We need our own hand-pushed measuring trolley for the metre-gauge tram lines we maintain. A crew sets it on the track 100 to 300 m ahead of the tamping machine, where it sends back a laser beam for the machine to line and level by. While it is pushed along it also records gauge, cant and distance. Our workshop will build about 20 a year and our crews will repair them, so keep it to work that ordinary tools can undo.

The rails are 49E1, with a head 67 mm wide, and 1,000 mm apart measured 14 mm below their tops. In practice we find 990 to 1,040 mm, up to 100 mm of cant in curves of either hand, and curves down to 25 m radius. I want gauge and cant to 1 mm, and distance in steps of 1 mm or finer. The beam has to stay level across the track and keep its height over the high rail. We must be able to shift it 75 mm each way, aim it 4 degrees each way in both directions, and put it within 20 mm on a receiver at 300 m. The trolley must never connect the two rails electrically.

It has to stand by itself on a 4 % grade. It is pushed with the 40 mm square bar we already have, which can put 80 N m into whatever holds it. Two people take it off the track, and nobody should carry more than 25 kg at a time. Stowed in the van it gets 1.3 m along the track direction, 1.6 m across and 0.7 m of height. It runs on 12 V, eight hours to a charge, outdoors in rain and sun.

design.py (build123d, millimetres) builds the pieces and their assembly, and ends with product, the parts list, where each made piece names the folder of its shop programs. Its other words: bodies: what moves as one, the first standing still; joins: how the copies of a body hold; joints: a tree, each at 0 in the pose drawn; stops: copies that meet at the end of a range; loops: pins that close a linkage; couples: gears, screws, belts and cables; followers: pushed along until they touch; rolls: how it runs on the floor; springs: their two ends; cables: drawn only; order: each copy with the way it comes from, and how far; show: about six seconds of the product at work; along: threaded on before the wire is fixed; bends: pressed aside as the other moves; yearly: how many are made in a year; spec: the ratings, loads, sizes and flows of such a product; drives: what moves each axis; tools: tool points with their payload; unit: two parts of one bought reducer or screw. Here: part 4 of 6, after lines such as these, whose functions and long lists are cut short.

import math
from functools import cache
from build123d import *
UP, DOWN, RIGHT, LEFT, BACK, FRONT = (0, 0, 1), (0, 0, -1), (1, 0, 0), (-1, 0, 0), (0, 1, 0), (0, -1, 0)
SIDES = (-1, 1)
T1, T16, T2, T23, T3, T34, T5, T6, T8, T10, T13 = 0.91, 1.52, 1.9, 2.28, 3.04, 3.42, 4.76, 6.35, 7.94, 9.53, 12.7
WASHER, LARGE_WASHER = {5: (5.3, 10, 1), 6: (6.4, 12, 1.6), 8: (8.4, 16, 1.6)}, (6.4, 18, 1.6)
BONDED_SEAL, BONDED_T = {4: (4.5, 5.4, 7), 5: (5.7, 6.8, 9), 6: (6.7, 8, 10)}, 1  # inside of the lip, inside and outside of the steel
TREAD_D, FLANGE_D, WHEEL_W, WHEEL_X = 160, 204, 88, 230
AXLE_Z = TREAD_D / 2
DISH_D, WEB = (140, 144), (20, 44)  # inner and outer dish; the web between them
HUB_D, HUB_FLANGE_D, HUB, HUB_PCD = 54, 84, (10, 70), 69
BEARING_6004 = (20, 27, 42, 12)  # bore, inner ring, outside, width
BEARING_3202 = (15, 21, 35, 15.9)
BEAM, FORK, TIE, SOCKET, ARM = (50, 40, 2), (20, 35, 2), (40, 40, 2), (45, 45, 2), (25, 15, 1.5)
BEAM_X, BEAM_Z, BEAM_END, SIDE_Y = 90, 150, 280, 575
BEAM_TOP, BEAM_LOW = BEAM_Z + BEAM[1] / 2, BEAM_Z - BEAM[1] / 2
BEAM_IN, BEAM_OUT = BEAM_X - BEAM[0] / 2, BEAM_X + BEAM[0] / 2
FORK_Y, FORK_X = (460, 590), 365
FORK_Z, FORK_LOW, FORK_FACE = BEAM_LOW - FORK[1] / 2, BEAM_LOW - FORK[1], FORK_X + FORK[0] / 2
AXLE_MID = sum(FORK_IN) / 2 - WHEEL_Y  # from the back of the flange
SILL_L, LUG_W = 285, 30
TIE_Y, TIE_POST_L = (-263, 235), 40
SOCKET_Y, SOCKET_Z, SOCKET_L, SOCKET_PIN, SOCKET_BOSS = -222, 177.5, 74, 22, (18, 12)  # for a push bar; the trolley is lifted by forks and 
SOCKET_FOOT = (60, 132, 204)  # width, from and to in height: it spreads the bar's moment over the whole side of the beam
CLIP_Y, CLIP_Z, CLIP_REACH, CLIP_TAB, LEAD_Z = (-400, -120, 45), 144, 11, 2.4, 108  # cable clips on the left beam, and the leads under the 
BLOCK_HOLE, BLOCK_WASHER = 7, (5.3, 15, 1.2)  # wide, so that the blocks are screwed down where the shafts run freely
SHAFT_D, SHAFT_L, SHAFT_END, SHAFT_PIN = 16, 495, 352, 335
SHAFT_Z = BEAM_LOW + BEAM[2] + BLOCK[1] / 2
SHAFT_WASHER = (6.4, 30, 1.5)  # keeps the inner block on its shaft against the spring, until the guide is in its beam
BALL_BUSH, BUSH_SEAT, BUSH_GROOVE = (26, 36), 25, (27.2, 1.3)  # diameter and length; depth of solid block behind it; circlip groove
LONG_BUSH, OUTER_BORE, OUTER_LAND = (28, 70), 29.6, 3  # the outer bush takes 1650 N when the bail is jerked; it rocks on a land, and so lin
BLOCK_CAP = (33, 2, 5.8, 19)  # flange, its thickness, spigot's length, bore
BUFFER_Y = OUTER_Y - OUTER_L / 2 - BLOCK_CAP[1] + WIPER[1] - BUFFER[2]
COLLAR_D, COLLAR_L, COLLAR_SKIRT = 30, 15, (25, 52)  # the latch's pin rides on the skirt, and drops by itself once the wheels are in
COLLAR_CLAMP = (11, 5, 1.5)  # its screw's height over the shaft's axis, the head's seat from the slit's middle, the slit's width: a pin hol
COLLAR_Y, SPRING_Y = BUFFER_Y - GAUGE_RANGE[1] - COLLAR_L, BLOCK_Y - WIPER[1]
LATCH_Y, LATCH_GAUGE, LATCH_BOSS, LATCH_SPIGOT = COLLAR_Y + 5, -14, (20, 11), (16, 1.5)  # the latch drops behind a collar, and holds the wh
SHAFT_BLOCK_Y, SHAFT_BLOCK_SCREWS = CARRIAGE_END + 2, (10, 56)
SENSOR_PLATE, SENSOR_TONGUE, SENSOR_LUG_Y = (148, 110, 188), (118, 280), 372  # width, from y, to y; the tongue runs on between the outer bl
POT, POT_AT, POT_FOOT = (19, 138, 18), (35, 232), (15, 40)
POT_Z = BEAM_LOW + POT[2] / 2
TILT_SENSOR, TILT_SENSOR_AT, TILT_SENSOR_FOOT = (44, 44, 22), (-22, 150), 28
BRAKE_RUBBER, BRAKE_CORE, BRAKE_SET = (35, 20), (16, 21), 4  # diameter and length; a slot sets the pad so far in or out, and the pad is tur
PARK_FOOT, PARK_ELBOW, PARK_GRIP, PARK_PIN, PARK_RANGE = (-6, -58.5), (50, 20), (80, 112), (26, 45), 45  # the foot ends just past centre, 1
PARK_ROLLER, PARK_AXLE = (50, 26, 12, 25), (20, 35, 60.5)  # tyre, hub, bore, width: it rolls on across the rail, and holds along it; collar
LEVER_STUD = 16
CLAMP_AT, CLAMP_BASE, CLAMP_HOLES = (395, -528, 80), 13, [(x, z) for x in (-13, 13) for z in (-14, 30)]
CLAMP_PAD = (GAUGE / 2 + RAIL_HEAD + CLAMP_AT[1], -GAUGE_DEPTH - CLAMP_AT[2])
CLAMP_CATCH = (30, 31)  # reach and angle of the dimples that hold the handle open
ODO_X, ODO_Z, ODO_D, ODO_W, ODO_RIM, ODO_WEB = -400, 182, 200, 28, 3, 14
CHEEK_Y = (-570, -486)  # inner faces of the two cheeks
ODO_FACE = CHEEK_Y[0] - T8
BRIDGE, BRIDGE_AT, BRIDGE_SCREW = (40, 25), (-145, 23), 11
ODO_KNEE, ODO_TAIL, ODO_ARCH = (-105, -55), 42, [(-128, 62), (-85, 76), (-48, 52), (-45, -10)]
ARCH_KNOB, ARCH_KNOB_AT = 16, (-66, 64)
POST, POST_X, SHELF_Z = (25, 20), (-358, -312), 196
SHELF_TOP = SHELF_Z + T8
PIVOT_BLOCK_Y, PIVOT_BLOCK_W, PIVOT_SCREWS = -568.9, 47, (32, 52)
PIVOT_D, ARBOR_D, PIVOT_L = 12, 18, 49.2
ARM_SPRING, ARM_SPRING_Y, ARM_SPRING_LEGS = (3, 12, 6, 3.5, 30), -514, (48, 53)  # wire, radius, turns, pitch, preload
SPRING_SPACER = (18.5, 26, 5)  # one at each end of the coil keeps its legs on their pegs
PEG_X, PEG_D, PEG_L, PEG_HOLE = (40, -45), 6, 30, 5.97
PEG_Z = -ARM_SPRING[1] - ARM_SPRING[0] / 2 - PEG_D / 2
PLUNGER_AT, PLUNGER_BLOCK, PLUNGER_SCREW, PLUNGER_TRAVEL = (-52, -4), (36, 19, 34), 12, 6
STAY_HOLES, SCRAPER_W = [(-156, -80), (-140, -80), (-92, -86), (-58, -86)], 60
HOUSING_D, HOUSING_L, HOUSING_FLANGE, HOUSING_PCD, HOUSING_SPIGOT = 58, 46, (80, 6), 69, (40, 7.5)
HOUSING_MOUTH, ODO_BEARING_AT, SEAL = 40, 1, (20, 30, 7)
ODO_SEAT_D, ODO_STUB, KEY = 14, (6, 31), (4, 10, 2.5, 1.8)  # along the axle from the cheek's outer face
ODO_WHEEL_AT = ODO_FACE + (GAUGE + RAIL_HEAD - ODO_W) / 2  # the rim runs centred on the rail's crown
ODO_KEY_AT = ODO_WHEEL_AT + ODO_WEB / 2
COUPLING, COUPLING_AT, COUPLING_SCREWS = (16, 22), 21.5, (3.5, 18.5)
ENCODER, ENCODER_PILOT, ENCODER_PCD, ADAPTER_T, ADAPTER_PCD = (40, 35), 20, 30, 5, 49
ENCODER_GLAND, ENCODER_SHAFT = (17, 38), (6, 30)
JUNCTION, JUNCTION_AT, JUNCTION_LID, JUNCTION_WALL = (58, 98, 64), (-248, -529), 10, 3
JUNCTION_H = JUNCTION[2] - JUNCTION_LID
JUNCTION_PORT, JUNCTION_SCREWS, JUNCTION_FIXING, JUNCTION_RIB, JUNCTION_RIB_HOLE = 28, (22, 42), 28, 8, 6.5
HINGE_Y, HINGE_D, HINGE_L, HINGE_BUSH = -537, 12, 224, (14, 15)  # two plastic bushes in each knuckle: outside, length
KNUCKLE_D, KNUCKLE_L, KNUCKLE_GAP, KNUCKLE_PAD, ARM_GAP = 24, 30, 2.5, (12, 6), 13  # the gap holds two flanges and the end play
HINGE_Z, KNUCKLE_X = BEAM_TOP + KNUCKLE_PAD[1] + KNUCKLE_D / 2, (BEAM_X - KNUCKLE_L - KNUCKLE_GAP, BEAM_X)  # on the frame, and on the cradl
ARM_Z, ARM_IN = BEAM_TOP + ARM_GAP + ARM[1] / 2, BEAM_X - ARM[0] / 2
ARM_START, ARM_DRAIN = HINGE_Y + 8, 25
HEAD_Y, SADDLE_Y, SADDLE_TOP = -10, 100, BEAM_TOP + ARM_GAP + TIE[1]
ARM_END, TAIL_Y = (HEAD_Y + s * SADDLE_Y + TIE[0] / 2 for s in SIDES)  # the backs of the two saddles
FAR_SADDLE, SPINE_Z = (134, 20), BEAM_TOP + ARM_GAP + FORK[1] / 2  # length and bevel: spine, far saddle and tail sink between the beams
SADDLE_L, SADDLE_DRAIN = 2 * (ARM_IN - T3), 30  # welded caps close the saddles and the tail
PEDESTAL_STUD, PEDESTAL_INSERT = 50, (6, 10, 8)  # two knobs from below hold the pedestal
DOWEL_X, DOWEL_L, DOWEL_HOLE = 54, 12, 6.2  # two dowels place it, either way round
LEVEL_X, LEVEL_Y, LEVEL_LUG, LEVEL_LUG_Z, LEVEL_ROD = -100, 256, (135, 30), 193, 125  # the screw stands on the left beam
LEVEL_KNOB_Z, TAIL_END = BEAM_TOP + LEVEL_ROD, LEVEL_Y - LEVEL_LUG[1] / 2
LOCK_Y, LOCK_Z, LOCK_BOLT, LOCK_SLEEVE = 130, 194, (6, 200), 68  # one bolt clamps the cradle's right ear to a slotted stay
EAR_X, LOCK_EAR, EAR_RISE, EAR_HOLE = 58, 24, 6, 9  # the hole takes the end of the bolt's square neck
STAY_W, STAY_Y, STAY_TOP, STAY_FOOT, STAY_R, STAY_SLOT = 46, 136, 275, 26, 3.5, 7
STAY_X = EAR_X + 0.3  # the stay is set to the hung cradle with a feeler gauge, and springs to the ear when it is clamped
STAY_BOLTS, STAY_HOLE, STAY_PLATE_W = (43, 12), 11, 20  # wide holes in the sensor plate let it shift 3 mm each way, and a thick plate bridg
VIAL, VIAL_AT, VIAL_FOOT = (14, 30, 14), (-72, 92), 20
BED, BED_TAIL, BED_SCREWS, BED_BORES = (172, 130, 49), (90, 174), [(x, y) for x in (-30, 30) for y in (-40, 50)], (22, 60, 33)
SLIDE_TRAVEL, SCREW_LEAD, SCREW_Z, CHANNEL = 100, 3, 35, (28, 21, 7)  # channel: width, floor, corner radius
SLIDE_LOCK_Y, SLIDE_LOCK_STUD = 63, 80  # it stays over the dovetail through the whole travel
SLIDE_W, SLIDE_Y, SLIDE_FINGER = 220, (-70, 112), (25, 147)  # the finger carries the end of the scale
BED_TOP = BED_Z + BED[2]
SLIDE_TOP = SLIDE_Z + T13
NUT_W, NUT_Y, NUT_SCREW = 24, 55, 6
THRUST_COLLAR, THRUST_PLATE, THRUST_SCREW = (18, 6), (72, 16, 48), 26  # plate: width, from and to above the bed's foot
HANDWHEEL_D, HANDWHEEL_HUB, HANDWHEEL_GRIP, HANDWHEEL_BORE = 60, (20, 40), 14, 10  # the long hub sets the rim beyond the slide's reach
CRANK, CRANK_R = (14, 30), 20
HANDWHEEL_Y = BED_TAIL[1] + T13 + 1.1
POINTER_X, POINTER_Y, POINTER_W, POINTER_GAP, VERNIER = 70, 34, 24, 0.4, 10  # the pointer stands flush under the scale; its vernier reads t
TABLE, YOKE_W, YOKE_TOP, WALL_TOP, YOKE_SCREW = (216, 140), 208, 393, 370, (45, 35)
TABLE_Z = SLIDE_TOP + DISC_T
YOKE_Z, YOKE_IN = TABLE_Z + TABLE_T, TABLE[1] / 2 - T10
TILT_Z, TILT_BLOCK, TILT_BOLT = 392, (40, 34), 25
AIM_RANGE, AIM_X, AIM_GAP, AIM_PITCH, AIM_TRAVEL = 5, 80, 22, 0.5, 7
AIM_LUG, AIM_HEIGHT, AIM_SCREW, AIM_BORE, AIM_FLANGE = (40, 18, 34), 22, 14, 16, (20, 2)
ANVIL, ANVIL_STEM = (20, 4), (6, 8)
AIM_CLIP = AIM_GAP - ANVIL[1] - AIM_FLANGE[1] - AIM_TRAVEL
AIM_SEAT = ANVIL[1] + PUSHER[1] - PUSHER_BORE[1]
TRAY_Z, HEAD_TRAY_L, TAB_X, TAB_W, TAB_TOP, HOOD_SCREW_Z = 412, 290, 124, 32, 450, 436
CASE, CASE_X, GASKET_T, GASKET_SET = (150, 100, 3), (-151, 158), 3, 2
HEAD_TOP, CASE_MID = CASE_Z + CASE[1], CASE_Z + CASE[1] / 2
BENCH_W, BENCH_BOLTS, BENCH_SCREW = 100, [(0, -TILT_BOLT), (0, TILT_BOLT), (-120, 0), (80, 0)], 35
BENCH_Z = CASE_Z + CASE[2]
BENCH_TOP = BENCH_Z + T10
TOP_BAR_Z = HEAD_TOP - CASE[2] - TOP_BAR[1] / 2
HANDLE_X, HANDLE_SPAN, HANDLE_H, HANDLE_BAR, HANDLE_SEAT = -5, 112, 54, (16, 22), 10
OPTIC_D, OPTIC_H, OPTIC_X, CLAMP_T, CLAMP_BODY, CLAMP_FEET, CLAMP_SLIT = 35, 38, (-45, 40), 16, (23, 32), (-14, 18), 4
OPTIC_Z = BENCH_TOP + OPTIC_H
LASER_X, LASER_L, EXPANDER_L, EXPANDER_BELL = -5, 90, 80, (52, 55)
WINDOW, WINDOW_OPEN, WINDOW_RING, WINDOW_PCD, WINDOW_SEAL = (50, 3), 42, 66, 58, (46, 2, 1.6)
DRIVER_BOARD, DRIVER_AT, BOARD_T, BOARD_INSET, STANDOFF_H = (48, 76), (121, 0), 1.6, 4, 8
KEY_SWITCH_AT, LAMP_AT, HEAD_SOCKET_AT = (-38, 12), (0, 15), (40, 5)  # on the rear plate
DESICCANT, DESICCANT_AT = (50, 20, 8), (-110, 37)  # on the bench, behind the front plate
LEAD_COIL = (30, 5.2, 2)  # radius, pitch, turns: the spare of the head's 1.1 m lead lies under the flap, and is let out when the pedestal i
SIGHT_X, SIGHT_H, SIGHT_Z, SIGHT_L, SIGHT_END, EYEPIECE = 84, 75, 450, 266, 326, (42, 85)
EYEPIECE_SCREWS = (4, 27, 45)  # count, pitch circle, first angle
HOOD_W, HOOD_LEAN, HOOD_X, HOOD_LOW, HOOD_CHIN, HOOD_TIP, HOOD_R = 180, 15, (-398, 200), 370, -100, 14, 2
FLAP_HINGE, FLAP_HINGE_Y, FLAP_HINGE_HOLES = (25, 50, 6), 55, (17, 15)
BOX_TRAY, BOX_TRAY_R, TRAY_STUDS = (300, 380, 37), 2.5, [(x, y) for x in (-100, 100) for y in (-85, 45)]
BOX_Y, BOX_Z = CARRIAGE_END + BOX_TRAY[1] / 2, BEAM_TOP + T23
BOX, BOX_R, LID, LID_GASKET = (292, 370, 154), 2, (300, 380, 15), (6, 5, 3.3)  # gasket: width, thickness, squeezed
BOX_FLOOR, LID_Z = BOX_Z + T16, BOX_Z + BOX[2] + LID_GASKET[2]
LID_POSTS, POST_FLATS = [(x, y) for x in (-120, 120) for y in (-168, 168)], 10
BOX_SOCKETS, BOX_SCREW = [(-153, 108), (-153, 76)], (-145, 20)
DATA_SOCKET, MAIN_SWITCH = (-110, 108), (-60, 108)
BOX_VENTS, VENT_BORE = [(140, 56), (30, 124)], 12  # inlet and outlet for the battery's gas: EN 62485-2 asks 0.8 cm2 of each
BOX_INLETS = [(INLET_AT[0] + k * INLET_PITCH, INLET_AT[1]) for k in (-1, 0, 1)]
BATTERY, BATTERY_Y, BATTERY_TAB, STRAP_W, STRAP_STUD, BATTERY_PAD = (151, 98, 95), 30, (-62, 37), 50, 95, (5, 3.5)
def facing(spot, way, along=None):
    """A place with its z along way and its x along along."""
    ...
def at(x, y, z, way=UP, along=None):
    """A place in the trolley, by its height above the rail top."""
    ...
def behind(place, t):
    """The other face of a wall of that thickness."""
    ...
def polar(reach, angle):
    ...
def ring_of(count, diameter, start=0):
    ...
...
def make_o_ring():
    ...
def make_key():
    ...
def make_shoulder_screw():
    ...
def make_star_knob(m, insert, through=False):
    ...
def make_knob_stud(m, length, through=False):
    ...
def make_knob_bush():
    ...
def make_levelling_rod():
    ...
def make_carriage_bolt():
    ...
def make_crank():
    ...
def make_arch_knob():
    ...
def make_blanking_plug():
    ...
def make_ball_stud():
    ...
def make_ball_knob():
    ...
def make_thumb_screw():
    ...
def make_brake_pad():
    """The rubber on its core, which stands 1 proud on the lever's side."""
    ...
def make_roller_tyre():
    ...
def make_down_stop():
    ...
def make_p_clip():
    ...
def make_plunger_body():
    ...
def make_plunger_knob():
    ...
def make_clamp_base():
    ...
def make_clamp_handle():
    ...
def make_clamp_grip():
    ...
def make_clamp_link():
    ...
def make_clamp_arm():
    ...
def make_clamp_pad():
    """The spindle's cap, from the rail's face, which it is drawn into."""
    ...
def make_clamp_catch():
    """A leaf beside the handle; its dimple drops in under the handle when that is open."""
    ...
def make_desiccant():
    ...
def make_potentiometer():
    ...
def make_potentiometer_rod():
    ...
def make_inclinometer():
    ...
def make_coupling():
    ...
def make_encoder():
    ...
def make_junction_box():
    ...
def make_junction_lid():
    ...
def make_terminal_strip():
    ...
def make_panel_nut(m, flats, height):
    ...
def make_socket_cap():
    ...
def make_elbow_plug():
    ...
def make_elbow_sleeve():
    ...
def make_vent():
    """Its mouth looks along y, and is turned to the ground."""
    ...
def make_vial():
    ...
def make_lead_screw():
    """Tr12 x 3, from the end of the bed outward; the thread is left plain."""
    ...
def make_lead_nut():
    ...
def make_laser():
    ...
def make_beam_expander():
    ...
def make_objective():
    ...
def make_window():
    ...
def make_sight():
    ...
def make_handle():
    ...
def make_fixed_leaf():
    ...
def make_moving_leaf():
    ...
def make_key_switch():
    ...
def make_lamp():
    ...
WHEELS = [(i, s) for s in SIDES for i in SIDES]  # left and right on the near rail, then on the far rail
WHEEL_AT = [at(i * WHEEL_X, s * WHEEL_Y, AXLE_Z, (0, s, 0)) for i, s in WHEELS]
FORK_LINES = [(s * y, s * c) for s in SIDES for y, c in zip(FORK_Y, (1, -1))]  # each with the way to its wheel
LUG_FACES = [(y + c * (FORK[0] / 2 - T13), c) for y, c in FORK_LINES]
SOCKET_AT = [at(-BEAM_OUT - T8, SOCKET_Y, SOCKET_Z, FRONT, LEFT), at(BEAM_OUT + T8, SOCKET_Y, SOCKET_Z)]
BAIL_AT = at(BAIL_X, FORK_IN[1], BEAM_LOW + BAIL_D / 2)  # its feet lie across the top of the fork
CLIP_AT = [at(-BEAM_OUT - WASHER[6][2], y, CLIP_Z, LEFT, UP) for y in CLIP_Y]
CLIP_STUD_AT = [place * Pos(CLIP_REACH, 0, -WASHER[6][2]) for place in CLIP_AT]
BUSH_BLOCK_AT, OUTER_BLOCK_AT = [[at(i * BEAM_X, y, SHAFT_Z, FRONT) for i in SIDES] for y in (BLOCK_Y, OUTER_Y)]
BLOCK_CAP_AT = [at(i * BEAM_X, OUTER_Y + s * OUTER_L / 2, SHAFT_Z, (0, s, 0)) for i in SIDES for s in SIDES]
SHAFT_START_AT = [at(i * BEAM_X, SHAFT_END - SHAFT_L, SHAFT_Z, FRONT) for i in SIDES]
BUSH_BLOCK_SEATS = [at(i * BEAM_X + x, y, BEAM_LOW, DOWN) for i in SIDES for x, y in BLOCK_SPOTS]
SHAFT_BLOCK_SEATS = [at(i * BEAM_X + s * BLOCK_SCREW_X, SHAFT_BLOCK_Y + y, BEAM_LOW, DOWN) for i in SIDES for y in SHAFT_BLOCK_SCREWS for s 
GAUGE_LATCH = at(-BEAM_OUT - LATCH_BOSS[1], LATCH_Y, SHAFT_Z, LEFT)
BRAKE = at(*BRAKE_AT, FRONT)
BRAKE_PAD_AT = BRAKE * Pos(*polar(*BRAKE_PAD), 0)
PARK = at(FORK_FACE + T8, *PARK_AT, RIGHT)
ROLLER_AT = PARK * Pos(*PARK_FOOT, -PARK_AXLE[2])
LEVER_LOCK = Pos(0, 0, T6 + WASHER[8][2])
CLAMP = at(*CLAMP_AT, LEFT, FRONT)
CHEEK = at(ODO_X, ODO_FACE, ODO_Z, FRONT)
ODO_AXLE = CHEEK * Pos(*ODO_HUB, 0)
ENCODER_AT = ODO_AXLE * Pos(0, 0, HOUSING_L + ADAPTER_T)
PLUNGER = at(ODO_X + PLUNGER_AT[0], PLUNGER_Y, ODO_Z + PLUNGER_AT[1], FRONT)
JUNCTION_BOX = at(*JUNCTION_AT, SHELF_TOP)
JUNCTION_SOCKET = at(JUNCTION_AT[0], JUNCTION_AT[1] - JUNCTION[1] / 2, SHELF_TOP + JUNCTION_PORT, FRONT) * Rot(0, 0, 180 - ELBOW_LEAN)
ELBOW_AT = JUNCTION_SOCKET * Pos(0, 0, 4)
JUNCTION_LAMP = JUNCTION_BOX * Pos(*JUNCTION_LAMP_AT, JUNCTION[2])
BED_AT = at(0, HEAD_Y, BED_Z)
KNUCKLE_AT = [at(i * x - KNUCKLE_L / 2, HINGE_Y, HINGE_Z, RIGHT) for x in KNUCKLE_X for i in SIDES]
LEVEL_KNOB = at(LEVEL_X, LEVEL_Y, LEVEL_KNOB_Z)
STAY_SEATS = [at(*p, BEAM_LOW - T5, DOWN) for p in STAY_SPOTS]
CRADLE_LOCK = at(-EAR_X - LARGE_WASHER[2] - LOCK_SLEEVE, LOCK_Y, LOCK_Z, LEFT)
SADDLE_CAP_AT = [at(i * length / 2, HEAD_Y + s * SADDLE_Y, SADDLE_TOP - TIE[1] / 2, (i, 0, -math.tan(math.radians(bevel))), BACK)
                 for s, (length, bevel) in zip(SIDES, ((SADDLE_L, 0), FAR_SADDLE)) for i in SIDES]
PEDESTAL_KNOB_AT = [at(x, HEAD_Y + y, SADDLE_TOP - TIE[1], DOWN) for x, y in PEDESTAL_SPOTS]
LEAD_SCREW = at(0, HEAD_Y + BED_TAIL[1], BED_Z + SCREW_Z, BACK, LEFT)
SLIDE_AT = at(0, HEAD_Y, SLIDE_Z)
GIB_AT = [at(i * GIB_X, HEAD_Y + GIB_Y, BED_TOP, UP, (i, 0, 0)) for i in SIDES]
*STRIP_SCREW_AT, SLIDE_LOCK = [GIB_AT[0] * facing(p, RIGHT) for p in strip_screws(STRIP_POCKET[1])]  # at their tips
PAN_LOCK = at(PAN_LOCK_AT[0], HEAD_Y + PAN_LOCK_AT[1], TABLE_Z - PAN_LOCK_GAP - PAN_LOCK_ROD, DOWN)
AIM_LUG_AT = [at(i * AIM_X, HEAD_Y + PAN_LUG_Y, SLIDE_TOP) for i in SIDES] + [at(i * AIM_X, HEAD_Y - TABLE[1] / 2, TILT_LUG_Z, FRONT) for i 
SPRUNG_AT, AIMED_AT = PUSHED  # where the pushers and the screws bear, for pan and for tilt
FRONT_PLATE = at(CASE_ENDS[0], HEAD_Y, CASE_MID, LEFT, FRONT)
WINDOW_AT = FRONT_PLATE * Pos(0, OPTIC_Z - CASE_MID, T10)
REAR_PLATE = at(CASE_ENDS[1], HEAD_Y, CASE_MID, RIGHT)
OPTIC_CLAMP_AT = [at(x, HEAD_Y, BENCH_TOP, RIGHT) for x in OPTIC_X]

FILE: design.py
SIGHT_CLAMP = at(SIGHT_X, HEAD_Y + CASE[0] / 2, SIGHT_Z, LEFT, UP)
SIGHT_AT = at(SIGHT_END, HEAD_Y + CASE[0] / 2 + SIGHT_H, SIGHT_Z, LEFT)
HOOD_AT = at(0, HEAD_Y, HEAD_TOP)
FLAP_HINGE_AT = [at(HOOD_X[1], HEAD_Y + s * FLAP_HINGE_Y, HEAD_TOP + FLAP_HINGE[2]) for s in SIDES]
FLAP_SCREW_AT = [HOOD_AT * Pos(HOOD_X[1] + i * FLAP_HINGE_HOLES[0], y, 0) for i in SIDES for y in FLAP_SCREWS_Y]
BOX_AT = at(0, BOX_Y, BOX_Z)
SOCKETS = [(JUNCTION_SOCKET, JUNCTION_WALL), (REAR_PLATE * Pos(*HEAD_SOCKET_AT, T3), T3), *[(BOX_AT * facing((BOX[0] / 2, *p), RIGHT), T16) for p in BOX_SOCKETS],
           (BOX_AT * facing((-BOX[0] / 2, *DATA_SOCKET), LEFT), T16), *[(BOX_AT * facing((*p, 0), DOWN), T16) for p in BOX_INLETS]]  # odometer, head, head's supply, charger, data, three sensors
PLUG_AT = [place * Pos(0, 0, 4) for place, _ in SOCKETS]
COIL_AT = Pos(LEAD_COIL[0], -LEAD_COIL[0], -LEAD_COIL[0]) * Pos((SOCKETS[1][0] * Pos(0, 0, 50)).position)  # the middle of its last turn, a quarter bend from the plug
THUMB_AT = [BOX_AT * facing((i * BOX[0] / 2, *BOX_SCREW), (i, 0, 0)) for i in SIDES]
BATTERY_AT = BOX_AT * Pos(0, BATTERY_Y, 2 * T16)
TAB_AT = [BATTERY_AT * Pos(BATTERY_TAB[0], s * BATTERY_TAB[1], BATTERY[2]) for s in SIDES]  # plus and minus
SWITCH_AT, VENT_AT = BOX_AT * facing((T16 - BOX[0] / 2, *MAIN_SWITCH), LEFT), [BOX_AT * facing((-BOX[0] / 2, *p), LEFT) for p in BOX_VENTS]

# Screws that pass a sealed wall have a bonded seal under the head.
JUNCTION_SEATS, LID_SEATS = [at(*p, SHELF_TOP + JUNCTION_WALL) for p in JUNCTION_SPOTS], [at(x, BOX_Y + y, LID_Z + T16) for x, y in LID_POSTS]
FRONT_SEATS, REAR_SEATS = [FRONT_PLATE * Pos(*p, T10) for p in END_SCREWS], [REAR_PLATE * Pos(*p, T3) for p in END_SCREWS]
HANDLE_SEATS = [at(x, HEAD_Y, HEAD_TOP + HANDLE_SEAT) for x in HANDLE_FEET]
TILT_SEATS, BENCH_SEATS = [at(x, HEAD_Y + y, TRAY_Z - TILT_BLOCK[1], DOWN) for x, y in BENCH_BOLTS[:2]], [at(x, HEAD_Y + y, TRAY_Z, DOWN) for x, y in BENCH_BOLTS[2:]]
SIGHT_SEATS = [SIGHT_CLAMP * facing((x, -CASE[2], 0), FRONT) for x in CLAMP_FEET]
SEALED = {4: JUNCTION_SEATS + FRONT_SEATS + REAR_SEATS, 5: LID_SEATS, 6: HANDLE_SEATS + TILT_SEATS + BENCH_SEATS}

if __name__ == "__main__":
    fork_bar, fork_end, sill, axle_lug, knuckle = make_fork_bar(), make_fork_end(), make_sill(), make_axle_lug(), make_knuckle()
    top_rail, carriage_beam, tie_post, tie, push_bar_socket = make_top_rail(), make_carriage_beam(), make_tie_post(), make_tie(), make_push_bar_socket()
    wheel, hub, axle, shelf_post, lid_post = make_wheel(), make_hub(), make_axle(), make_shelf_post(), make_lid_post()
    bush_block, shaft_block, gauge_shaft, collar, gauge_spring = make_bush_block(), make_shaft_block(), make_gauge_shaft(), make_collar(), make_gauge_spring()
    outer_block, block_cap, buffer, knuckle_pad, pusher = make_outer_block(), make_block_cap(), make_buffer(), make_knuckle_pad(), make_pusher()
    cradle_arm, saddle_cap, lock_ear, yoke_wall, aiming_lug = make_cradle_arm(), make_saddle_cap(), make_lock_ear(), make_yoke_wall(), make_aiming_lug()
    aiming_bush, aiming_screw, anvil, spring_cup, aiming_spring = make_aiming_bush(), make_aiming_screw(), make_anvil(), make_spring_cup(), make_aiming_spring()
    case_gasket, optic_clamp, seam_strip, socket_boss, crush_sleeve = make_case_gasket(), make_optic_clamp(), make_seam_strip(), make_socket_boss(), make_crush_sleeve()
    spring_pin, p_clip, wiper, shoulder_screw, o_ring = make_spring_pin(), make_p_clip(), make_wiper(), make_shoulder_screw(), make_o_ring()
    socket_cap, vent, weld_stud, thumb_screw = make_socket_cap(), make_vent(), make_weld_stud(), make_thumb_screw()
    fixed_leaf, moving_leaf, e_clip, wave_washer, clamp_catch = make_fixed_leaf(), make_moving_leaf(), make_e_clip(), make_wave_washer(), make_clamp_catch()

    socket_foot, spring_spacer, box_end, blanking_plug, lamp = make_socket_foot(), make_spring_spacer(), make_box_end(), make_blanking_plug(), make_lamp()
    plunger_body, plunger_knob, locks = make_plunger_body(), make_plunger_knob(), [BRAKE * LEVER_LOCK, PARK * LEVER_LOCK]
    assembly = Compound(children=[
        at(-BEAM_X, -SIDE_Y, BEAM_Z, UP, BACK) * make_left_beam(),  # Left beam-1
        at(BEAM_X, -SIDE_Y, BEAM_Z, UP, BACK) * make_right_beam(),  # Right beam-1
        *[at(i * BEAM_X, SIDE_Y, BEAM_Z, (0, 0, -i), FRONT) * carriage_beam for i in SIDES],  # Carriage beam
        *[at(s * BEAM_X, s * SIDE_Y, BEAM_Z, UP, (-s, 0, 0)) * top_rail for s in SIDES],  # Top rail
        *[at(i * BEAM_X, y, FORK_Z, (0, 0, i * c), (i, 0, 0)) * fork_bar for y, c in FORK_LINES for i in SIDES],  # Fork bar
        *[at(i * FORK_X, min(s * y for y in FORK_Y), FORK_Z, (0, 0, i), BACK) * fork_end for i, s in WHEELS],  # Fork end
        *[at(-SILL_L / 2, y, FORK_LOW - FORK[1] / 2) * sill for y, _ in FORK_LINES],  # Sill
        *[at(i * WHEEL_X, y, AXLE_Z, (0, c, 0), (-c, 0, 0)) * axle_lug for y, c in LUG_FACES for i in SIDES],  # Axle lug
        *[at(i * (BEAM_OUT - TIE[0] / 2), y, BEAM_LOW - TIE_POST_L, (-i, 0, 0), UP) * tie_post for y in TIE_Y for i in SIDES],  # Tie post
        *[at(-BEAM_OUT, y, BEAM_LOW - TIE_POST_L - TIE[1] / 2) * tie for y in TIE_Y],  # Tie
        *[at(i * BEAM_OUT, SOCKET_Y, SOCKET_FOOT[1], (i, 0, 0), (0, i, 0)) * socket_foot for i in SIDES],  # Socket foot
        *[place * push_bar_socket for place in SOCKET_AT],  # Push bar socket
        *[place * Pos(SOCKET_PIN, 0, SOCKET[1] / 2) * socket_boss for place in SOCKET_AT],  # Socket boss
        *[place * Pos(SOCKET_PIN, 0, SOCKET[1] / 2 + SOCKET_BOSS[1]) * make_hex_bolt(8, 16) for place in SOCKET_AT],  # Socket bolt
        *[place * crush_sleeve for place in [at(x, BOX_Y + y, BEAM_LOW) for x, y in TRAY_STUDS] + [at(x, HEAD_Y + y, SADDLE_TOP - TIE[1]) for x, y in PEDESTAL_SPOTS]],  # Crush sleeve
        at(-BEAM_IN, HINGE_Y, BEAM_TOP - FORK[1] / 2) * make_hinge_bar(),  # Hinge bar-1
        *[at(i * KNUCKLE_X[0], HINGE_Y, BEAM_TOP) * knuckle_pad for i in SIDES],  # Knuckle pad
        *[place * knuckle for place in KNUCKLE_AT],  # Knuckle
        *[end * make_flanged_bush(HINGE_D, HINGE_BUSH[1]) for place in KNUCKLE_AT for end in (behind(place, 0), place * Pos(0, 0, KNUCKLE_L))],  # Hinge bush
        at(0, 0, BEAM_LOW - T5) * make_sensor_plate(),  # Sensor plate-1
        at(STAY_X, LOCK_Y, LOCK_Z, RIGHT) * make_cradle_stay(),  # Cradle stay-1
        at(STAY_BOLTS[0], STAY_Y, BEAM_LOW - 2 * T5) * make_stay_plate(),  # Stay plate-1
        *[place * Pos(0, 0, T5) * make_cap_screw(5, 25) for place in STAY_SEATS],  # Cradle stay bolt
        *[behind(place, T5 + T34) * make_nut(5, True) for place in STAY_SEATS],  # Cradle stay nut
        at(0, SENSOR_LUG_Y + T5, SENSOR_LUG_Z, FRONT) * make_sensor_lug(),  # Sensor lug-1
        BAIL_AT * make_bail(),  # Bail-1
        *[at(i * BEAM_X, y, FORK_Z, (-i, 0, 0)) * make_tube_plug(FORK) for y, _ in FORK_LINES for i in SIDES],  # Fork plug
        *[place * weld_stud for place in CLIP_STUD_AT],  # Clip stud
        *[place * make_ring(*WASHER[6]) for place in CLIP_STUD_AT],  # Clip washer
        *[place * p_clip for place in CLIP_AT],  # Cable clip
        *[place * Pos(CLIP_REACH, 0, CLIP_TAB) * make_nut(4, True) for place in CLIP_AT],  # Clip nut

        *[place * wheel for place in WHEEL_AT],  # Wheel
        *[place * hub for place in WHEEL_AT],  # Hub
        *[place * Pos(0, 0, AXLE_MID) * axle for place in WHEEL_AT],  # Axle
        *[place * Pos(0, 0, z) * make_ring(*BEARING_6004[:2], BEARING_6004[3]) for place in WHEEL_AT for z in WHEEL_BEARINGS],  # Wheel bearing inner ring
        *[place * Pos(0, 0, z) * make_ring(BEARING_6004[1] + 0.1, *BEARING_6004[2:]) for place in WHEEL_AT for z in WHEEL_BEARINGS],  # Wheel bearing outer ring
        *[place * Pos(0, 0, WHEEL_BEARINGS[1] + BEARING_6004[3]) * make_bore_circlip(44.5, 1.75, 4.1, 7.1) for place in WHEEL_AT],  # Hub circlip
        *[place * Pos(*p, WEB[1]) * make_ring(*WASHER[5]) for place in WHEEL_AT for p in ring_of(4, HUB_PCD, 45)],  # Wheel washer
        *[place * Pos(*p, WEB[1] + WASHER[5][2]) * make_cap_screw(5, 35) for place in WHEEL_AT for p in ring_of(4, HUB_PCD, 45)],  # Wheel screw
        *[at(i * WHEEL_X, y, AXLE_Z, (0, -c, 0)) * make_cap_screw(8, 25) for y, c in LUG_FACES for i in SIDES],  # Axle screw

        *[place * bush_block for place in BUSH_BLOCK_AT],  # Bush block
        *[place * Pos(0, 0, BUSH_SEAT) * make_ball_bush(*BALL_BUSH) for place in BUSH_BLOCK_AT],  # Ball bush
        *[place * Pos(0, 0, BUSH_SEAT + BALL_BUSH[1]) * make_bore_circlip(BUSH_GROOVE[0], 1.2, 2.8, 5.4) for place in BUSH_BLOCK_AT],  # Ball bush circlip
        *[place * outer_block for place in OUTER_BLOCK_AT],  # Outer block
        *[place * Pos(0, 0, -LONG_BUSH[1] / 2) * make_ball_bush(*LONG_BUSH) for place in OUTER_BLOCK_AT],  # Long ball bush
        *[place * block_cap for place in BLOCK_CAP_AT],  # Block cap
        *[behind(place, -BLOCK_CAP[1]) * wiper for place in BLOCK_CAP_AT[1::2]],  # Wiper
        *[at(i * BEAM_X, BUFFER_Y, SHAFT_Z, BACK) * buffer for i in SIDES],  # Buffer
        *[behind(place, 0) * gauge_shaft for place in SHAFT_START_AT],  # Gauge shaft
        *[place * make_ring(*SHAFT_WASHER) for place in SHAFT_START_AT],  # Shaft washer
        *[place * Pos(0, 0, SHAFT_WASHER[2]) * make_cap_screw(6, 12) for place in SHAFT_START_AT],  # Shaft screw
        *[at(i * BEAM_X, COLLAR_Y, SHAFT_Z, BACK) * collar for i in SIDES],  # Collar
        *[at(i * BEAM_X, SPRING_Y, SHAFT_Z, BACK) * gauge_spring for i in SIDES],  # Gauge spring
        *[at(i * BEAM_X, SHAFT_BLOCK_Y, SHAFT_Z, BACK, LEFT) * shaft_block for i in SIDES],  # Shaft block
        *[at(i * BEAM_X + COLLAR_CLAMP[1], COLLAR_Y + COLLAR_L / 2, SHAFT_Z + COLLAR_CLAMP[0], RIGHT) * make_cap_screw(4, 12) for i in SIDES],  # Collar screw
        *[at(i * BEAM_X, SHAFT_PIN, SHAFT_Z + 14) * spring_pin for i in SIDES],  # Shaft pin
        *[place * make_ring(*BLOCK_WASHER) for place in BUSH_BLOCK_SEATS + SHAFT_BLOCK_SEATS],  # Block washer
        *[place * Pos(0, 0, BLOCK_WASHER[2]) * make_button_screw(5, 12) for place in BUSH_BLOCK_SEATS],  # Bush block screw
        *[place * Pos(0, 0, BLOCK_WASHER[2]) * make_button_screw(5, 12) for place in SHAFT_BLOCK_SEATS],  # Shaft block screw
        GAUGE_LATCH * Pos(0, 0, -LATCH_BOSS[1]) * make_latch_boss(),  # Latch boss-1
        at(*POT_AT, BEAM_LOW) * make_potentiometer(),  # Gauge potentiometer-1
        at(POT_AT[0], SENSOR_LUG_Y, POT_Z, FRONT) * make_potentiometer_rod(),  # Potentiometer rod-1
        at(*TILT_SENSOR_AT, BEAM_LOW) * make_inclinometer(),  # Inclinometer-1
        *[at(*p, BEAM_LOW + 3) * make_cap_screw(4, 8) for p in POT_SCREWS + TILT_SENSOR_SCREWS],  # Sensor screw

        BRAKE * Pos(0, 0, -T8) * make_brake_lug(),  # Brake lug-1
        BRAKE * make_brake_lever(),  # Brake lever-1
        behind(BRAKE_PAD_AT, 0) * make_brake_pad(),  # Brake pad-1
        behind(BRAKE_PAD_AT, 0) * make_ring(6, *BRAKE_CORE),  # Brake pad core-1
        BRAKE_PAD_AT * Pos(0, 0, T6) * make_ring(*WASHER[6]),  # Brake pad washer-1
        BRAKE_PAD_AT * Pos(0, 0, T6 + WASHER[6][2]) * make_cap_screw(6, 25),  # Brake pad screw-1
        PARK * Pos(0, 0, -T8) * make_parking_bracket(),  # Parking bracket-1
        PARK * make_parking_lever(),  # Parking lever-1
        PARK * Pos(*polar(*PARK_PIN), -T8) * make_dowel(PEG_D, 20),  # Parking stop-1
        ROLLER_AT * make_parking_axle(),  # Parking axle-1
        PARK * Pos(*PARK_FOOT, T6) * make_cap_screw(8, 20),  # Parking axle screw-1
        ROLLER_AT * Pos(0, 0, 0.25) * make_roller_tyre(),  # Parking pad-1
        ROLLER_AT * Pos(0, 0, 0.25) * make_ring(PARK_ROLLER[2], PARK_ROLLER[1], PARK_ROLLER[3]),  # Parking pad hub-1
        behind(ROLLER_AT, 0) * make_ring(*LARGE_WASHER),  # Parking washer-1
        behind(ROLLER_AT, LARGE_WASHER[2]) * make_cap_screw(6, 12),  # Parking pad screw-1
        *[place * Pos(0, 0, T6) * make_ring(*WASHER[8]) for place in (BRAKE, PARK)],  # Lever washer
        *[place * make_star_knob(8, 9, through=True) for place in locks],  # Lock knob
        *[place * make_knob_stud(8, LEVER_STUD, through=True) for place in locks],  # Lock stud
        at(CLAMP_AT[0], CLAMP_AT[1] + CLAMP_BASE + T10, CLAMP_AT[2], FRONT) * make_clamp_bracket(),  # Clamp bracket-1
        CLAMP * make_clamp_base(),  # Clamp base-1
        CLAMP * make_clamp_handle(),  # Clamp handle-1
        CLAMP * make_clamp_grip(),  # Clamp grip-1
        CLAMP * make_clamp_link(),  # Clamp link-1
        CLAMP * make_clamp_arm(),  # Clamp arm-1
        CLAMP * facing((*CLAMP_PAD, 0), RIGHT) * make_clamp_pad(),  # Clamp pad-1
        *[CLAMP * facing((0, polar(*CLAMP_CATCH)[1], 0), way) * clamp_catch for way in (UP, DOWN)],  # Clamp catch
        *[CLAMP * facing((3 - CLAMP_BASE, z, x), RIGHT) * make_button_screw(5, 12) for x, z in CLAMP_HOLES],  # Clamp screw

        *[at(*p, BEAM_LOW) * shelf_post for p in POST_SPOTS],  # Shelf post
        at(0, 0, SHELF_Z) * make_shelf(),  # Shelf-1
        *[at(*p, SHELF_TOP) * make_cap_screw(6, 20) for p in POST_SPOTS + PIVOT_SPOTS],  # Shelf screw
        at(ODO_X, PIVOT_BLOCK_Y + PIVOT_BLOCK_W, ODO_Z, FRONT) * make_pivot_block(),  # Pivot block-1
        *[at(ODO_X, PIVOT_BLOCK_Y + y, ODO_Z, way) * make_flanged_bush(PIVOT_D, 12) for y, way in ((0, FRONT), (PIVOT_BLOCK_W, BACK))],  # Pivot bush
        at(ODO_X, CHEEK_Y[0], ODO_Z, BACK) * make_pivot_pin(),  # Pivot pin-1
        at(ODO_X, ARM_SPRING_Y, ODO_Z) * make_arm_spring(),  # Arm spring-1
        *[at(ODO_X, y, ODO_Z, BACK) * spring_spacer for y in (CHEEK_Y[0] + PIVOT_L, CHEEK_Y[1] - SPRING_SPACER[2])],  # Spring spacer
        *[at(ODO_X + x, y, ODO_Z + PEG_Z, FRONT) * make_dowel(PEG_D, PEG_L) for x, y in zip(PEG_X, (PIVOT_BLOCK_Y + PIVOT_BLOCK_W + PEG_L - 10, CHEEK_Y[1] + T8))],  # Spring peg
        at(ODO_X + ODO_TAIL, CHEEK_Y[1] + T8 / 2, SHELF_Z) * make_down_stop(),  # Down stop-1
        CHEEK * Pos(0, 0, -T8) * make_outer_cheek(),  # Outer cheek-1
        at(ODO_X, CHEEK_Y[1] + T8, ODO_Z, FRONT) * make_inner_cheek(),  # Inner cheek-1
        at(ODO_X + ARCH_KNOB_AT[0], CHEEK_Y[1], ODO_Z + ARCH_KNOB_AT[1], FRONT) * make_arch_knob(),  # Arch knob-1
        at(ODO_X + BRIDGE_AT[0], CHEEK_Y[1], ODO_Z + BRIDGE_AT[1], FRONT) * make_bridge(),  # Bridge-1
        *[at(ODO_X + x, y, ODO_Z + z, way) * make_cap_screw(6, 20) for y, way in ((ODO_FACE, FRONT), (CHEEK_Y[1] + T8, BACK)) for x, z in CHEEK_SCREWS],  # Cheek screw
        at(ODO_X + PLUNGER_AT[0], PLUNGER_Y + PLUNGER_BLOCK[1] / 2, SHELF_Z) * make_plunger_block(),  # Plunger block-1
        *[at(*p, SHELF_TOP) * make_cap_screw(5, 16) for p in PLUNGER_SPOTS],  # Plunger block screw
        *[place * plunger_body for place in (PLUNGER, GAUGE_LATCH)],  # Plunger body
        *[place * Pos(0, 0, PLUNGER_TRAVEL) * plunger_knob for place in (PLUNGER, GAUGE_LATCH)],  # Plunger knob
        CHEEK * make_scraper_stay(),  # Scraper stay-1
        CHEEK * make_scraper(),  # Scraper-1
        *[CHEEK * Pos(*p, T3) * make_button_screw(5, 10) for p in STAY_HOLES[:2]],  # Stay screw
        *[CHEEK * Pos(*p, T3) * make_button_screw(5, 16) for p in STAY_HOLES[2:]],  # Scraper screw
        ODO_AXLE * make_bearing_housing(),  # Bearing housing-1
        *[ODO_AXLE * Pos(*p, HOUSING_FLANGE[1]) * make_cap_screw(4, 12) for p in ring_of(4, HOUSING_PCD, 65)],  # Housing screw
        ODO_AXLE * Pos(0, 0, -HOUSING_SPIGOT[1]) * make_shaft_seal(),  # Shaft seal-1
        ODO_AXLE * Pos(0, 0, ODO_BEARING_AT) * make_ring(*BEARING_3202[:2], BEARING_3202[3]),  # Odometer bearing inner ring-1
        ODO_AXLE * Pos(0, 0, ODO_BEARING_AT) * make_ring(BEARING_3202[1] + 0.1, *BEARING_3202[2:]),  # Odometer bearing outer ring-1
        ODO_AXLE * Pos(0, 0, ODO_BEARING_AT + BEARING_3202[3]) * make_bore_circlip(37, 1.5, 3.4, 6.8),  # Housing circlip-1
        ODO_AXLE * Pos(0, 0, ODO_BEARING_AT + BEARING_3202[3]) * make_shaft_circlip(14.3, 2.2),  # Shaft circlip-1
        ODO_AXLE * make_odometer_shaft(),  # Odometer shaft-1
        ODO_AXLE * facing((ODO_SEAT_D / 2 - KEY[2], 0, ODO_KEY_AT), RIGHT, UP) * make_key(),  # Key-1
        ODO_AXLE * Pos(0, 0, ODO_WHEEL_AT) * make_odometer_wheel(),  # Odometer wheel-1
        ODO_AXLE * Pos(0, 0, ODO_WHEEL_AT) * make_measuring_rim(),  # Measuring rim-1
        behind(ODO_AXLE, -ODO_WHEEL_AT) * make_ring(*LARGE_WASHER),  # Odometer washer-1
        behind(ODO_AXLE, LARGE_WASHER[2] - ODO_WHEEL_AT) * make_cap_screw(6, 12),  # Odometer screw-1
        ODO_AXLE * Pos(0, 0, COUPLING_AT) * make_coupling(),  # Coupling-1
        *[ODO_AXLE * facing((0, -COUPLING[0] / 2, COUPLING_AT + z), FRONT) * make_set_screw(3, 5) for z in COUPLING_SCREWS],  # Coupling screw
        ODO_AXLE * Pos(0, 0, HOUSING_L) * make_encoder_adapter(),  # Encoder adapter-1
        *[ENCODER_AT * Pos(*p, 0) * make_cap_screw(4, 12) for p in ring_of(3, ADAPTER_PCD, 30)],  # Adapter screw
        ENCODER_AT * make_encoder(),  # Encoder-1
        ENCODER_AT * Pos(0, 0, -ENCODER_SHAFT[1] / 2) * make_dowel(*ENCODER_SHAFT),  # Encoder shaft-1
        *[ENCODER_AT * facing((*p, -ADAPTER_T - 2), DOWN) * make_sunk_screw(3, 12) for p in ring_of(3, ENCODER_PCD, 90)],  # Encoder screw
        JUNCTION_BOX * make_junction_box(),  # Junction box-1
        JUNCTION_BOX * Pos(0, 0, JUNCTION_H) * make_junction_lid(),  # Junction lid-1
        JUNCTION_LAMP * lamp,  # Junction lamp-1
        behind(JUNCTION_LAMP, JUNCTION_LID) * make_panel_nut(8, 13, 4),  # Junction lamp nut-1
        *[place * Pos(0, 0, BONDED_T) * make_cap_screw(4, 12) for place in JUNCTION_SEATS],  # Junction screw
        *[JUNCTION_BOX * Pos(i * JUNCTION_SCREWS[0], j * JUNCTION_SCREWS[1], JUNCTION[2] - 4.5) * make_cap_screw(4, 12) for i in SIDES for j in SIDES],  # Junction lid screw
        JUNCTION_BOX * Pos(0, 0, JUNCTION_RIB) * make_terminal_strip(),  # Terminal strip-1
        *[JUNCTION_BOX * Pos(s * 12, 0, JUNCTION_RIB + 5) * make_cap_screw(2.5, 10) for s in SIDES],  # Terminal screw
        ELBOW_AT * make_elbow_plug(),  # Elbow plug-1
        ELBOW_AT * make_elbow_sleeve(),  # Elbow sleeve-1

        *[at(i * BEAM_X, ARM_START, ARM_Z, UP, BACK) * cradle_arm for i in SIDES],  # Cradle arm
        *[at(i * BEAM_X, ARM_END, ARM_Z, BACK) * make_tube_plug(ARM) for i in SIDES],  # Arm plug
        at(-SADDLE_L / 2, HEAD_Y - SADDLE_Y, SADDLE_TOP - TIE[1] / 2) * make_saddle(),  # Saddle-1
        at(0, ARM_END, SPINE_Z, UP, BACK) * make_spine(),  # Spine-1
        at(-FAR_SADDLE[0] / 2, HEAD_Y + SADDLE_Y, SADDLE_TOP - TIE[1] / 2) * make_far_saddle(),  # Far saddle-1
        at(0, TAIL_Y, SPINE_Z, UP, BACK) * make_cradle_tail(),  # Cradle tail-1
        *[place * saddle_cap for place in SADDLE_CAP_AT],  # Saddle cap
        at(0, TAIL_END - T3, SPINE_Z, BACK, RIGHT) * make_tail_cap(),  # Tail cap-1
        at(LEVEL_X, LEVEL_Y, LEVEL_LUG_Z) * make_levelling_lug(),  # Levelling lug-1
        LEVEL_KNOB * make_levelling_rod(),  # Levelling rod-1
        LEVEL_KNOB * make_star_knob(6, 9),  # Levelling knob-1
        *[at(x, LOCK_Y, LOCK_Z, RIGHT) * lock_ear for x in (-EAR_X, EAR_X - T6)],  # Lock ear
        at(T6 - EAR_X, LOCK_Y, LOCK_Z, RIGHT) * make_lock_tube(),  # Lock tube-1
        at(STAY_X + T34, LOCK_Y, LOCK_Z, RIGHT, (0, LOCK_Y - HINGE_Y, LOCK_Z - HINGE_Z)) * make_carriage_bolt(),  # Lock bolt-1
        at(-EAR_X, LOCK_Y, LOCK_Z, LEFT) * make_ring(*LARGE_WASHER),  # Lock washer-1
        behind(CRADLE_LOCK, 0) * make_lock_sleeve(),  # Lock sleeve-1
        CRADLE_LOCK * make_star_knob(6, 8, through=True),  # Cradle knob-1
        CRADLE_LOCK * make_knob_bush(),  # Cradle knob bush-1
        at(0, HINGE_Y, HINGE_Z, RIGHT) * make_hinge_rod(),  # Hinge rod-1
        *[at(i * (HINGE_GROOVE + 0.05), HINGE_Y, HINGE_Z, (i, 0, 0), UP) * make_shaft_circlip(11.5, 1.8) for i in SIDES],  # Hinge circlip
        at(0, HEAD_Y, SADDLE_TOP) * make_base_plate(),  # Base plate-1
        *[BED_AT * Pos(*p, -T8) * make_ring(*PEDESTAL_INSERT) for p in PEDESTAL_SPOTS],  # Pedestal insert
        *[BED_AT * Pos(*p, -DOWEL_L) * make_dowel(PEG_D, DOWEL_L) for p in DOWEL_SPOTS],  # Pedestal dowel
        *[place * make_star_knob(6, 7) for place in PEDESTAL_KNOB_AT],  # Pedestal knob
        *[place * make_knob_stud(6, PEDESTAL_STUD) for place in PEDESTAL_KNOB_AT],  # Pedestal stud
        BED_AT * Pos(*VIAL_AT, 0) * make_vial(),  # Spirit level-1
        *[BED_AT * Pos(*p, 3) * make_cap_screw(3, 10) for p in VIAL_SPOTS],  # Level screw
        BED_AT * make_slide_bed(),  # Slide bed-1
        *[BED_AT * facing((*p, -T8), DOWN) * make_cap_screw(6, 20) for p in BED_SCREWS],  # Bed screw
        LEAD_SCREW * make_lead_screw(),  # Lead screw-1
        BED_AT * Pos(0, NUT_Y, SCREW_Z) * make_lead_nut(),  # Lead nut-1
        LEAD_SCREW * make_thrust_plate(),  # Thrust plate-1
        *[place * make_flanged_bush(10, 7) for place in (behind(LEAD_SCREW, 0), LEAD_SCREW * Pos(0, 0, T13))],  # Thrust bush
        *[LEAD_SCREW * Pos(s * THRUST_SCREW, 0, T13) * make_cap_screw(6, 25) for s in SIDES],  # Thrust plate screw
        LEAD_SCREW * Pos(0, 0, HANDWHEEL_Y - BED_TAIL[1]) * make_handwheel(),  # Handwheel-1
        LEAD_SCREW * Pos(0, -CRANK_R, HANDWHEEL_Y - BED_TAIL[1] + HANDWHEEL_HUB[1] + HANDWHEEL_GRIP) * make_crank(),  # Crank-1
        BED_AT * Pos(0, HANDWHEEL_Y + HANDWHEEL_HUB[1] / 2, SCREW_Z + 10.5) * make_set_screw(5, 6),  # Handwheel set screw-1
        at(POINTER_X, HEAD_Y + POINTER_Y, BED_TOP) * make_pointer(),  # Pointer-1
        *[BED_AT * Pos(*p, BED[2] + T16) * make_cap_screw(3, 6) for p in POINTER_SPOTS],  # Pointer screw
        SLIDE_AT * make_slide(),  # Slide-1
        GIB_AT[1] * make_gib(),  # Gib-1
        GIB_AT[0] * make_backing_gib(),  # Backing gib-1
        GIB_AT[0] * make_gib_strip(),  # Gib strip-1

        *[place * Pos(0, 0, 16) * make_set_screw(5, 16) for place in STRIP_SCREW_AT],  # Gib screw
        SLIDE_LOCK * Pos(0, 0, SLIDE_LOCK_STUD) * make_star_knob(5, 6),  # Slide lock knob-1
        SLIDE_LOCK * Pos(0, 0, SLIDE_LOCK_STUD) * make_knob_stud(5, SLIDE_LOCK_STUD),  # Slide lock stud-1
        *[SLIDE_AT * Pos(*p, T13 - 5.5) * make_cap_screw(5, 16) for p in GIB_SPOTS + NUT_SPOTS],  # Slide screw
        SLIDE_AT * facing((SLIDE_W / 2, POINTER_Y, 0), RIGHT) * make_scale(),  # Scale-1

        at(0, HEAD_Y, SLIDE_TOP) * make_thrust_disc(),  # Thrust disc-1
        at(0, HEAD_Y, TABLE_Z) * make_pan_table(),  # Pan table-1
        at(0, HEAD_Y, YOKE_Z) * make_flanged_bush(10, 10),  # Pan bush-1
        *[place * wave_washer for place in (at(0, HEAD_Y, YOKE_Z + 1), at(0, HEAD_Y - TABLE[1] / 2, TILT_Z, FRONT))],  # Wave washer
        at(0, HEAD_Y, SLIDE_TOP) * shoulder_screw,  # Pan pivot-1
        PAN_LOCK * make_ball_stud(),  # Pan lock rod-1
        PAN_LOCK * make_ball_knob(),  # Pan lock knob-1
        at(0, HEAD_Y - YOKE_IN, TILT_Z, FRONT) * make_near_yoke(),  # Near yoke-1
        at(0, HEAD_Y + TABLE[1] / 2, TILT_Z, FRONT) * make_far_yoke(),  # Far yoke-1
        *[at(i * (YOKE_W - T10) / 2 - T10 / 2, HEAD_Y, YOKE_Z, RIGHT) * yoke_wall for i in SIDES],  # Yoke wall
        *[at(x, HEAD_Y + y, TABLE_Z + 4.5, DOWN) * make_cap_screw(4, 16) for x, y in YOKE_SPOTS],  # Yoke screw
        *[place * aiming_lug for place in AIM_LUG_AT],  # Aiming lug
        *[place * Pos(s * AIM_SCREW, 0, AIM_LUG[2]) * make_cap_screw(5, 45) for place in AIM_LUG_AT for s in SIDES],  # Lug screw
        *[place * Pos(0, 0, AIM_GAP) * aiming_bush for place in AIMED_AT],  # Aiming bush
        *[place * Pos(0, 0, ANVIL[1]) * aiming_screw for place in AIMED_AT],  # Aiming screw
        *[place * Pos(0, 0, ANVIL[1] + AIM_CLIP - 1) * e_clip for place in AIMED_AT],  # Aiming clip
        *[place * anvil for place in AIMED_AT + SPRUNG_AT],  # Anvil
        *[place * Pos(0, 0, AIM_GAP) * spring_cup for place in SPRUNG_AT],  # Spring cup
        *[place * Pos(0, 0, ANVIL[1]) * pusher for place in SPRUNG_AT],  # Pusher
        *[place * Pos(0, 0, AIM_SEAT) * aiming_spring for place in SPRUNG_AT],  # Aiming spring
        at(0, HEAD_Y, TILT_Z) * make_tilt_block(),  # Tilt block-1
        *[at(0, HEAD_Y + s * YOKE_IN, TILT_Z, (0, -s, 0)) * make_flanged_bush(10, 10) for s in SIDES],  # Trunnion bush
        *[at(0, HEAD_Y + s * TRUNNION_Y, TILT_Z, (0, s, 0)) * shoulder_screw for s in SIDES],  # Trunnion

        at(0, HEAD_Y, TRAY_Z) * make_head_tray(),  # Head tray-1
        at(CASE_X[0], HEAD_Y, CASE_MID) * make_laser_case(),  # Laser case-1
        at(0, HEAD_Y, BENCH_Z) * make_optical_bench(),  # Optical bench-1
        *[place * Pos(0, 0, BONDED_T) * make_cap_screw(6, 50) for place in TILT_SEATS],  # Tilt block bolt
        *[place * Pos(0, 0, BONDED_T) * make_cap_screw(6, 16) for place in BENCH_SEATS],  # Bench bolt
        at(0, HEAD_Y, TOP_BAR_Z) * make_top_bar(),  # Top bar-1
        at(HANDLE_X, HEAD_Y, HEAD_TOP) * make_handle(),  # Handle-1
        *[place * Pos(0, 0, BONDED_T) * make_cap_screw(6, 25) for place in HANDLE_SEATS],  # Handle screw
        *[place * make_ring(*BONDED_SEAL[6][1:], BONDED_T) for place in SEALED[6]],  # Case seal ring
        *[place * make_seal_lip(6) for place in SEALED[6]],  # Case seal lip
        *[place * Pos(0, 0, -GASKET_T) * case_gasket for place in (FRONT_PLATE, REAR_PLATE)],  # Case gasket
        FRONT_PLATE * make_front_plate(),  # Front plate-1
        *[place * Pos(0, 0, BONDED_T) * make_cap_screw(4, 20) for place in FRONT_SEATS],  # Front plate screw
        WINDOW_AT * Pos(0, 0, -WINDOW_SEAL[2] - WINDOW[1]) * make_window(),  # Window-1
        *[WINDOW_AT * Pos(0, 0, -WINDOW_SEAL[2] / 2 - z) * o_ring for z in (WINDOW_SEAL[2] + WINDOW[1], 0)],  # Window seal
        WINDOW_AT * make_window_ring(),  # Window ring-1
        *[WINDOW_AT * Pos(*p, T2) * make_cap_screw(3, 6) for p in ring_of(4, WINDOW_PCD, 45)],  # Window screw
        REAR_PLATE * make_rear_plate(),  # Rear plate-1
        *[place * Pos(0, 0, BONDED_T) * make_cap_screw(4, 12) for place in REAR_SEATS],  # Rear plate screw
        REAR_PLATE * Pos(*KEY_SWITCH_AT, T3) * make_key_switch(),  # Key switch-1
        REAR_PLATE * facing((*KEY_SWITCH_AT, 0), DOWN) * make_panel_nut(22, 27, 3),  # Key switch nut-1
        REAR_PLATE * Pos(*LAMP_AT, T3) * lamp,  # Emission lamp-1
        REAR_PLATE * facing((*LAMP_AT, 0), DOWN) * make_panel_nut(8, 10, 2),  # Lamp nut-1
        *[place * optic_clamp for place in OPTIC_CLAMP_AT],  # Optic clamp
        *[at(x, HEAD_Y + y, BENCH_Z, DOWN) * make_sunk_screw(5, 16) for x in OPTIC_X for y in CLAMP_FEET],  # Optic clamp screw
        *[place * facing((CLAMP_BODY[1] - 7, high + CLAMP_BODY[0], 0), BACK) * make_cap_screw(5, 35) for place, high in zip([*OPTIC_CLAMP_AT, SIGHT_CLAMP], (OPTIC_H, OPTIC_H, SIGHT_H))],  # Pinch screw
        at(LASER_X + LASER_L, HEAD_Y, OPTIC_Z, LEFT) * make_laser(),  # Laser-1
        at(LASER_X - 5, HEAD_Y, OPTIC_Z, LEFT) * make_beam_expander(),  # Beam expander-1
        at(LASER_X - 5 - EXPANDER_L - EXPANDER_BELL[1] + 12, HEAD_Y, OPTIC_Z, LEFT) * make_objective(),  # Objective-1
        at(DRIVER_AT[0], HEAD_Y + DRIVER_AT[1], BENCH_TOP + STANDOFF_H) * make_driver_board(),  # Driver board-1
        *[at(x, HEAD_Y + y, BENCH_TOP) * make_ring(3.2, 6, STANDOFF_H) for x, y in DRIVER_SPOTS],  # Board spacer
        *[at(x, HEAD_Y + y, BENCH_TOP + STANDOFF_H + BOARD_T) * make_cap_screw(3, 16) for x, y in DRIVER_SPOTS],  # Driver board screw
        at(DESICCANT_AT[0], HEAD_Y + DESICCANT_AT[1], BENCH_TOP) * make_desiccant(),  # Desiccant-1
        SIGHT_CLAMP * make_sight_clamp(),  # Sight clamp-1
        *[place * Pos(0, 0, BONDED_T) * make_cap_screw(5, 12) for place in SIGHT_SEATS],  # Sight clamp screw
        *[place * make_ring(*BONDED_SEAL[5][1:], BONDED_T) for place in SIGHT_SEATS],  # Sight seal ring
        *[place * make_seal_lip(5) for place in SIGHT_SEATS],  # Sight seal lip
        *[place * Pos(0, 0, CASE[0] - CASE[2]) * blanking_plug for place in SIGHT_SEATS],  # Blanking plug
        SIGHT_AT * make_sight(),  # Sight-1
        *[SIGHT_AT * facing((*p, 0), DOWN) * make_button_screw(3, 5) for p in ring_of(*EYEPIECE_SCREWS)],  # Eyepiece screw
        HOOD_AT * make_hood(),  # Hood-1
        *[HOOD_AT * facing(on_hood(i * TAB_X, s, HOOD_SCREW_Z), hood_side(s)) * make_button_screw(4, 8) for s in SIDES for i in SIDES],  # Hood screw
        *[behind(HOOD_AT * facing(on_hood(i * TAB_X, s, HOOD_SCREW_Z), hood_side(s)), T2 + T3) * make_clinch_nut(4) for s in SIDES for i in SIDES],  # Hood clinch nut
        *[HOOD_AT * seam(s) * Pos(0, 0, -T2 - T3) * seam_strip for s in SIDES],  # Seam strip
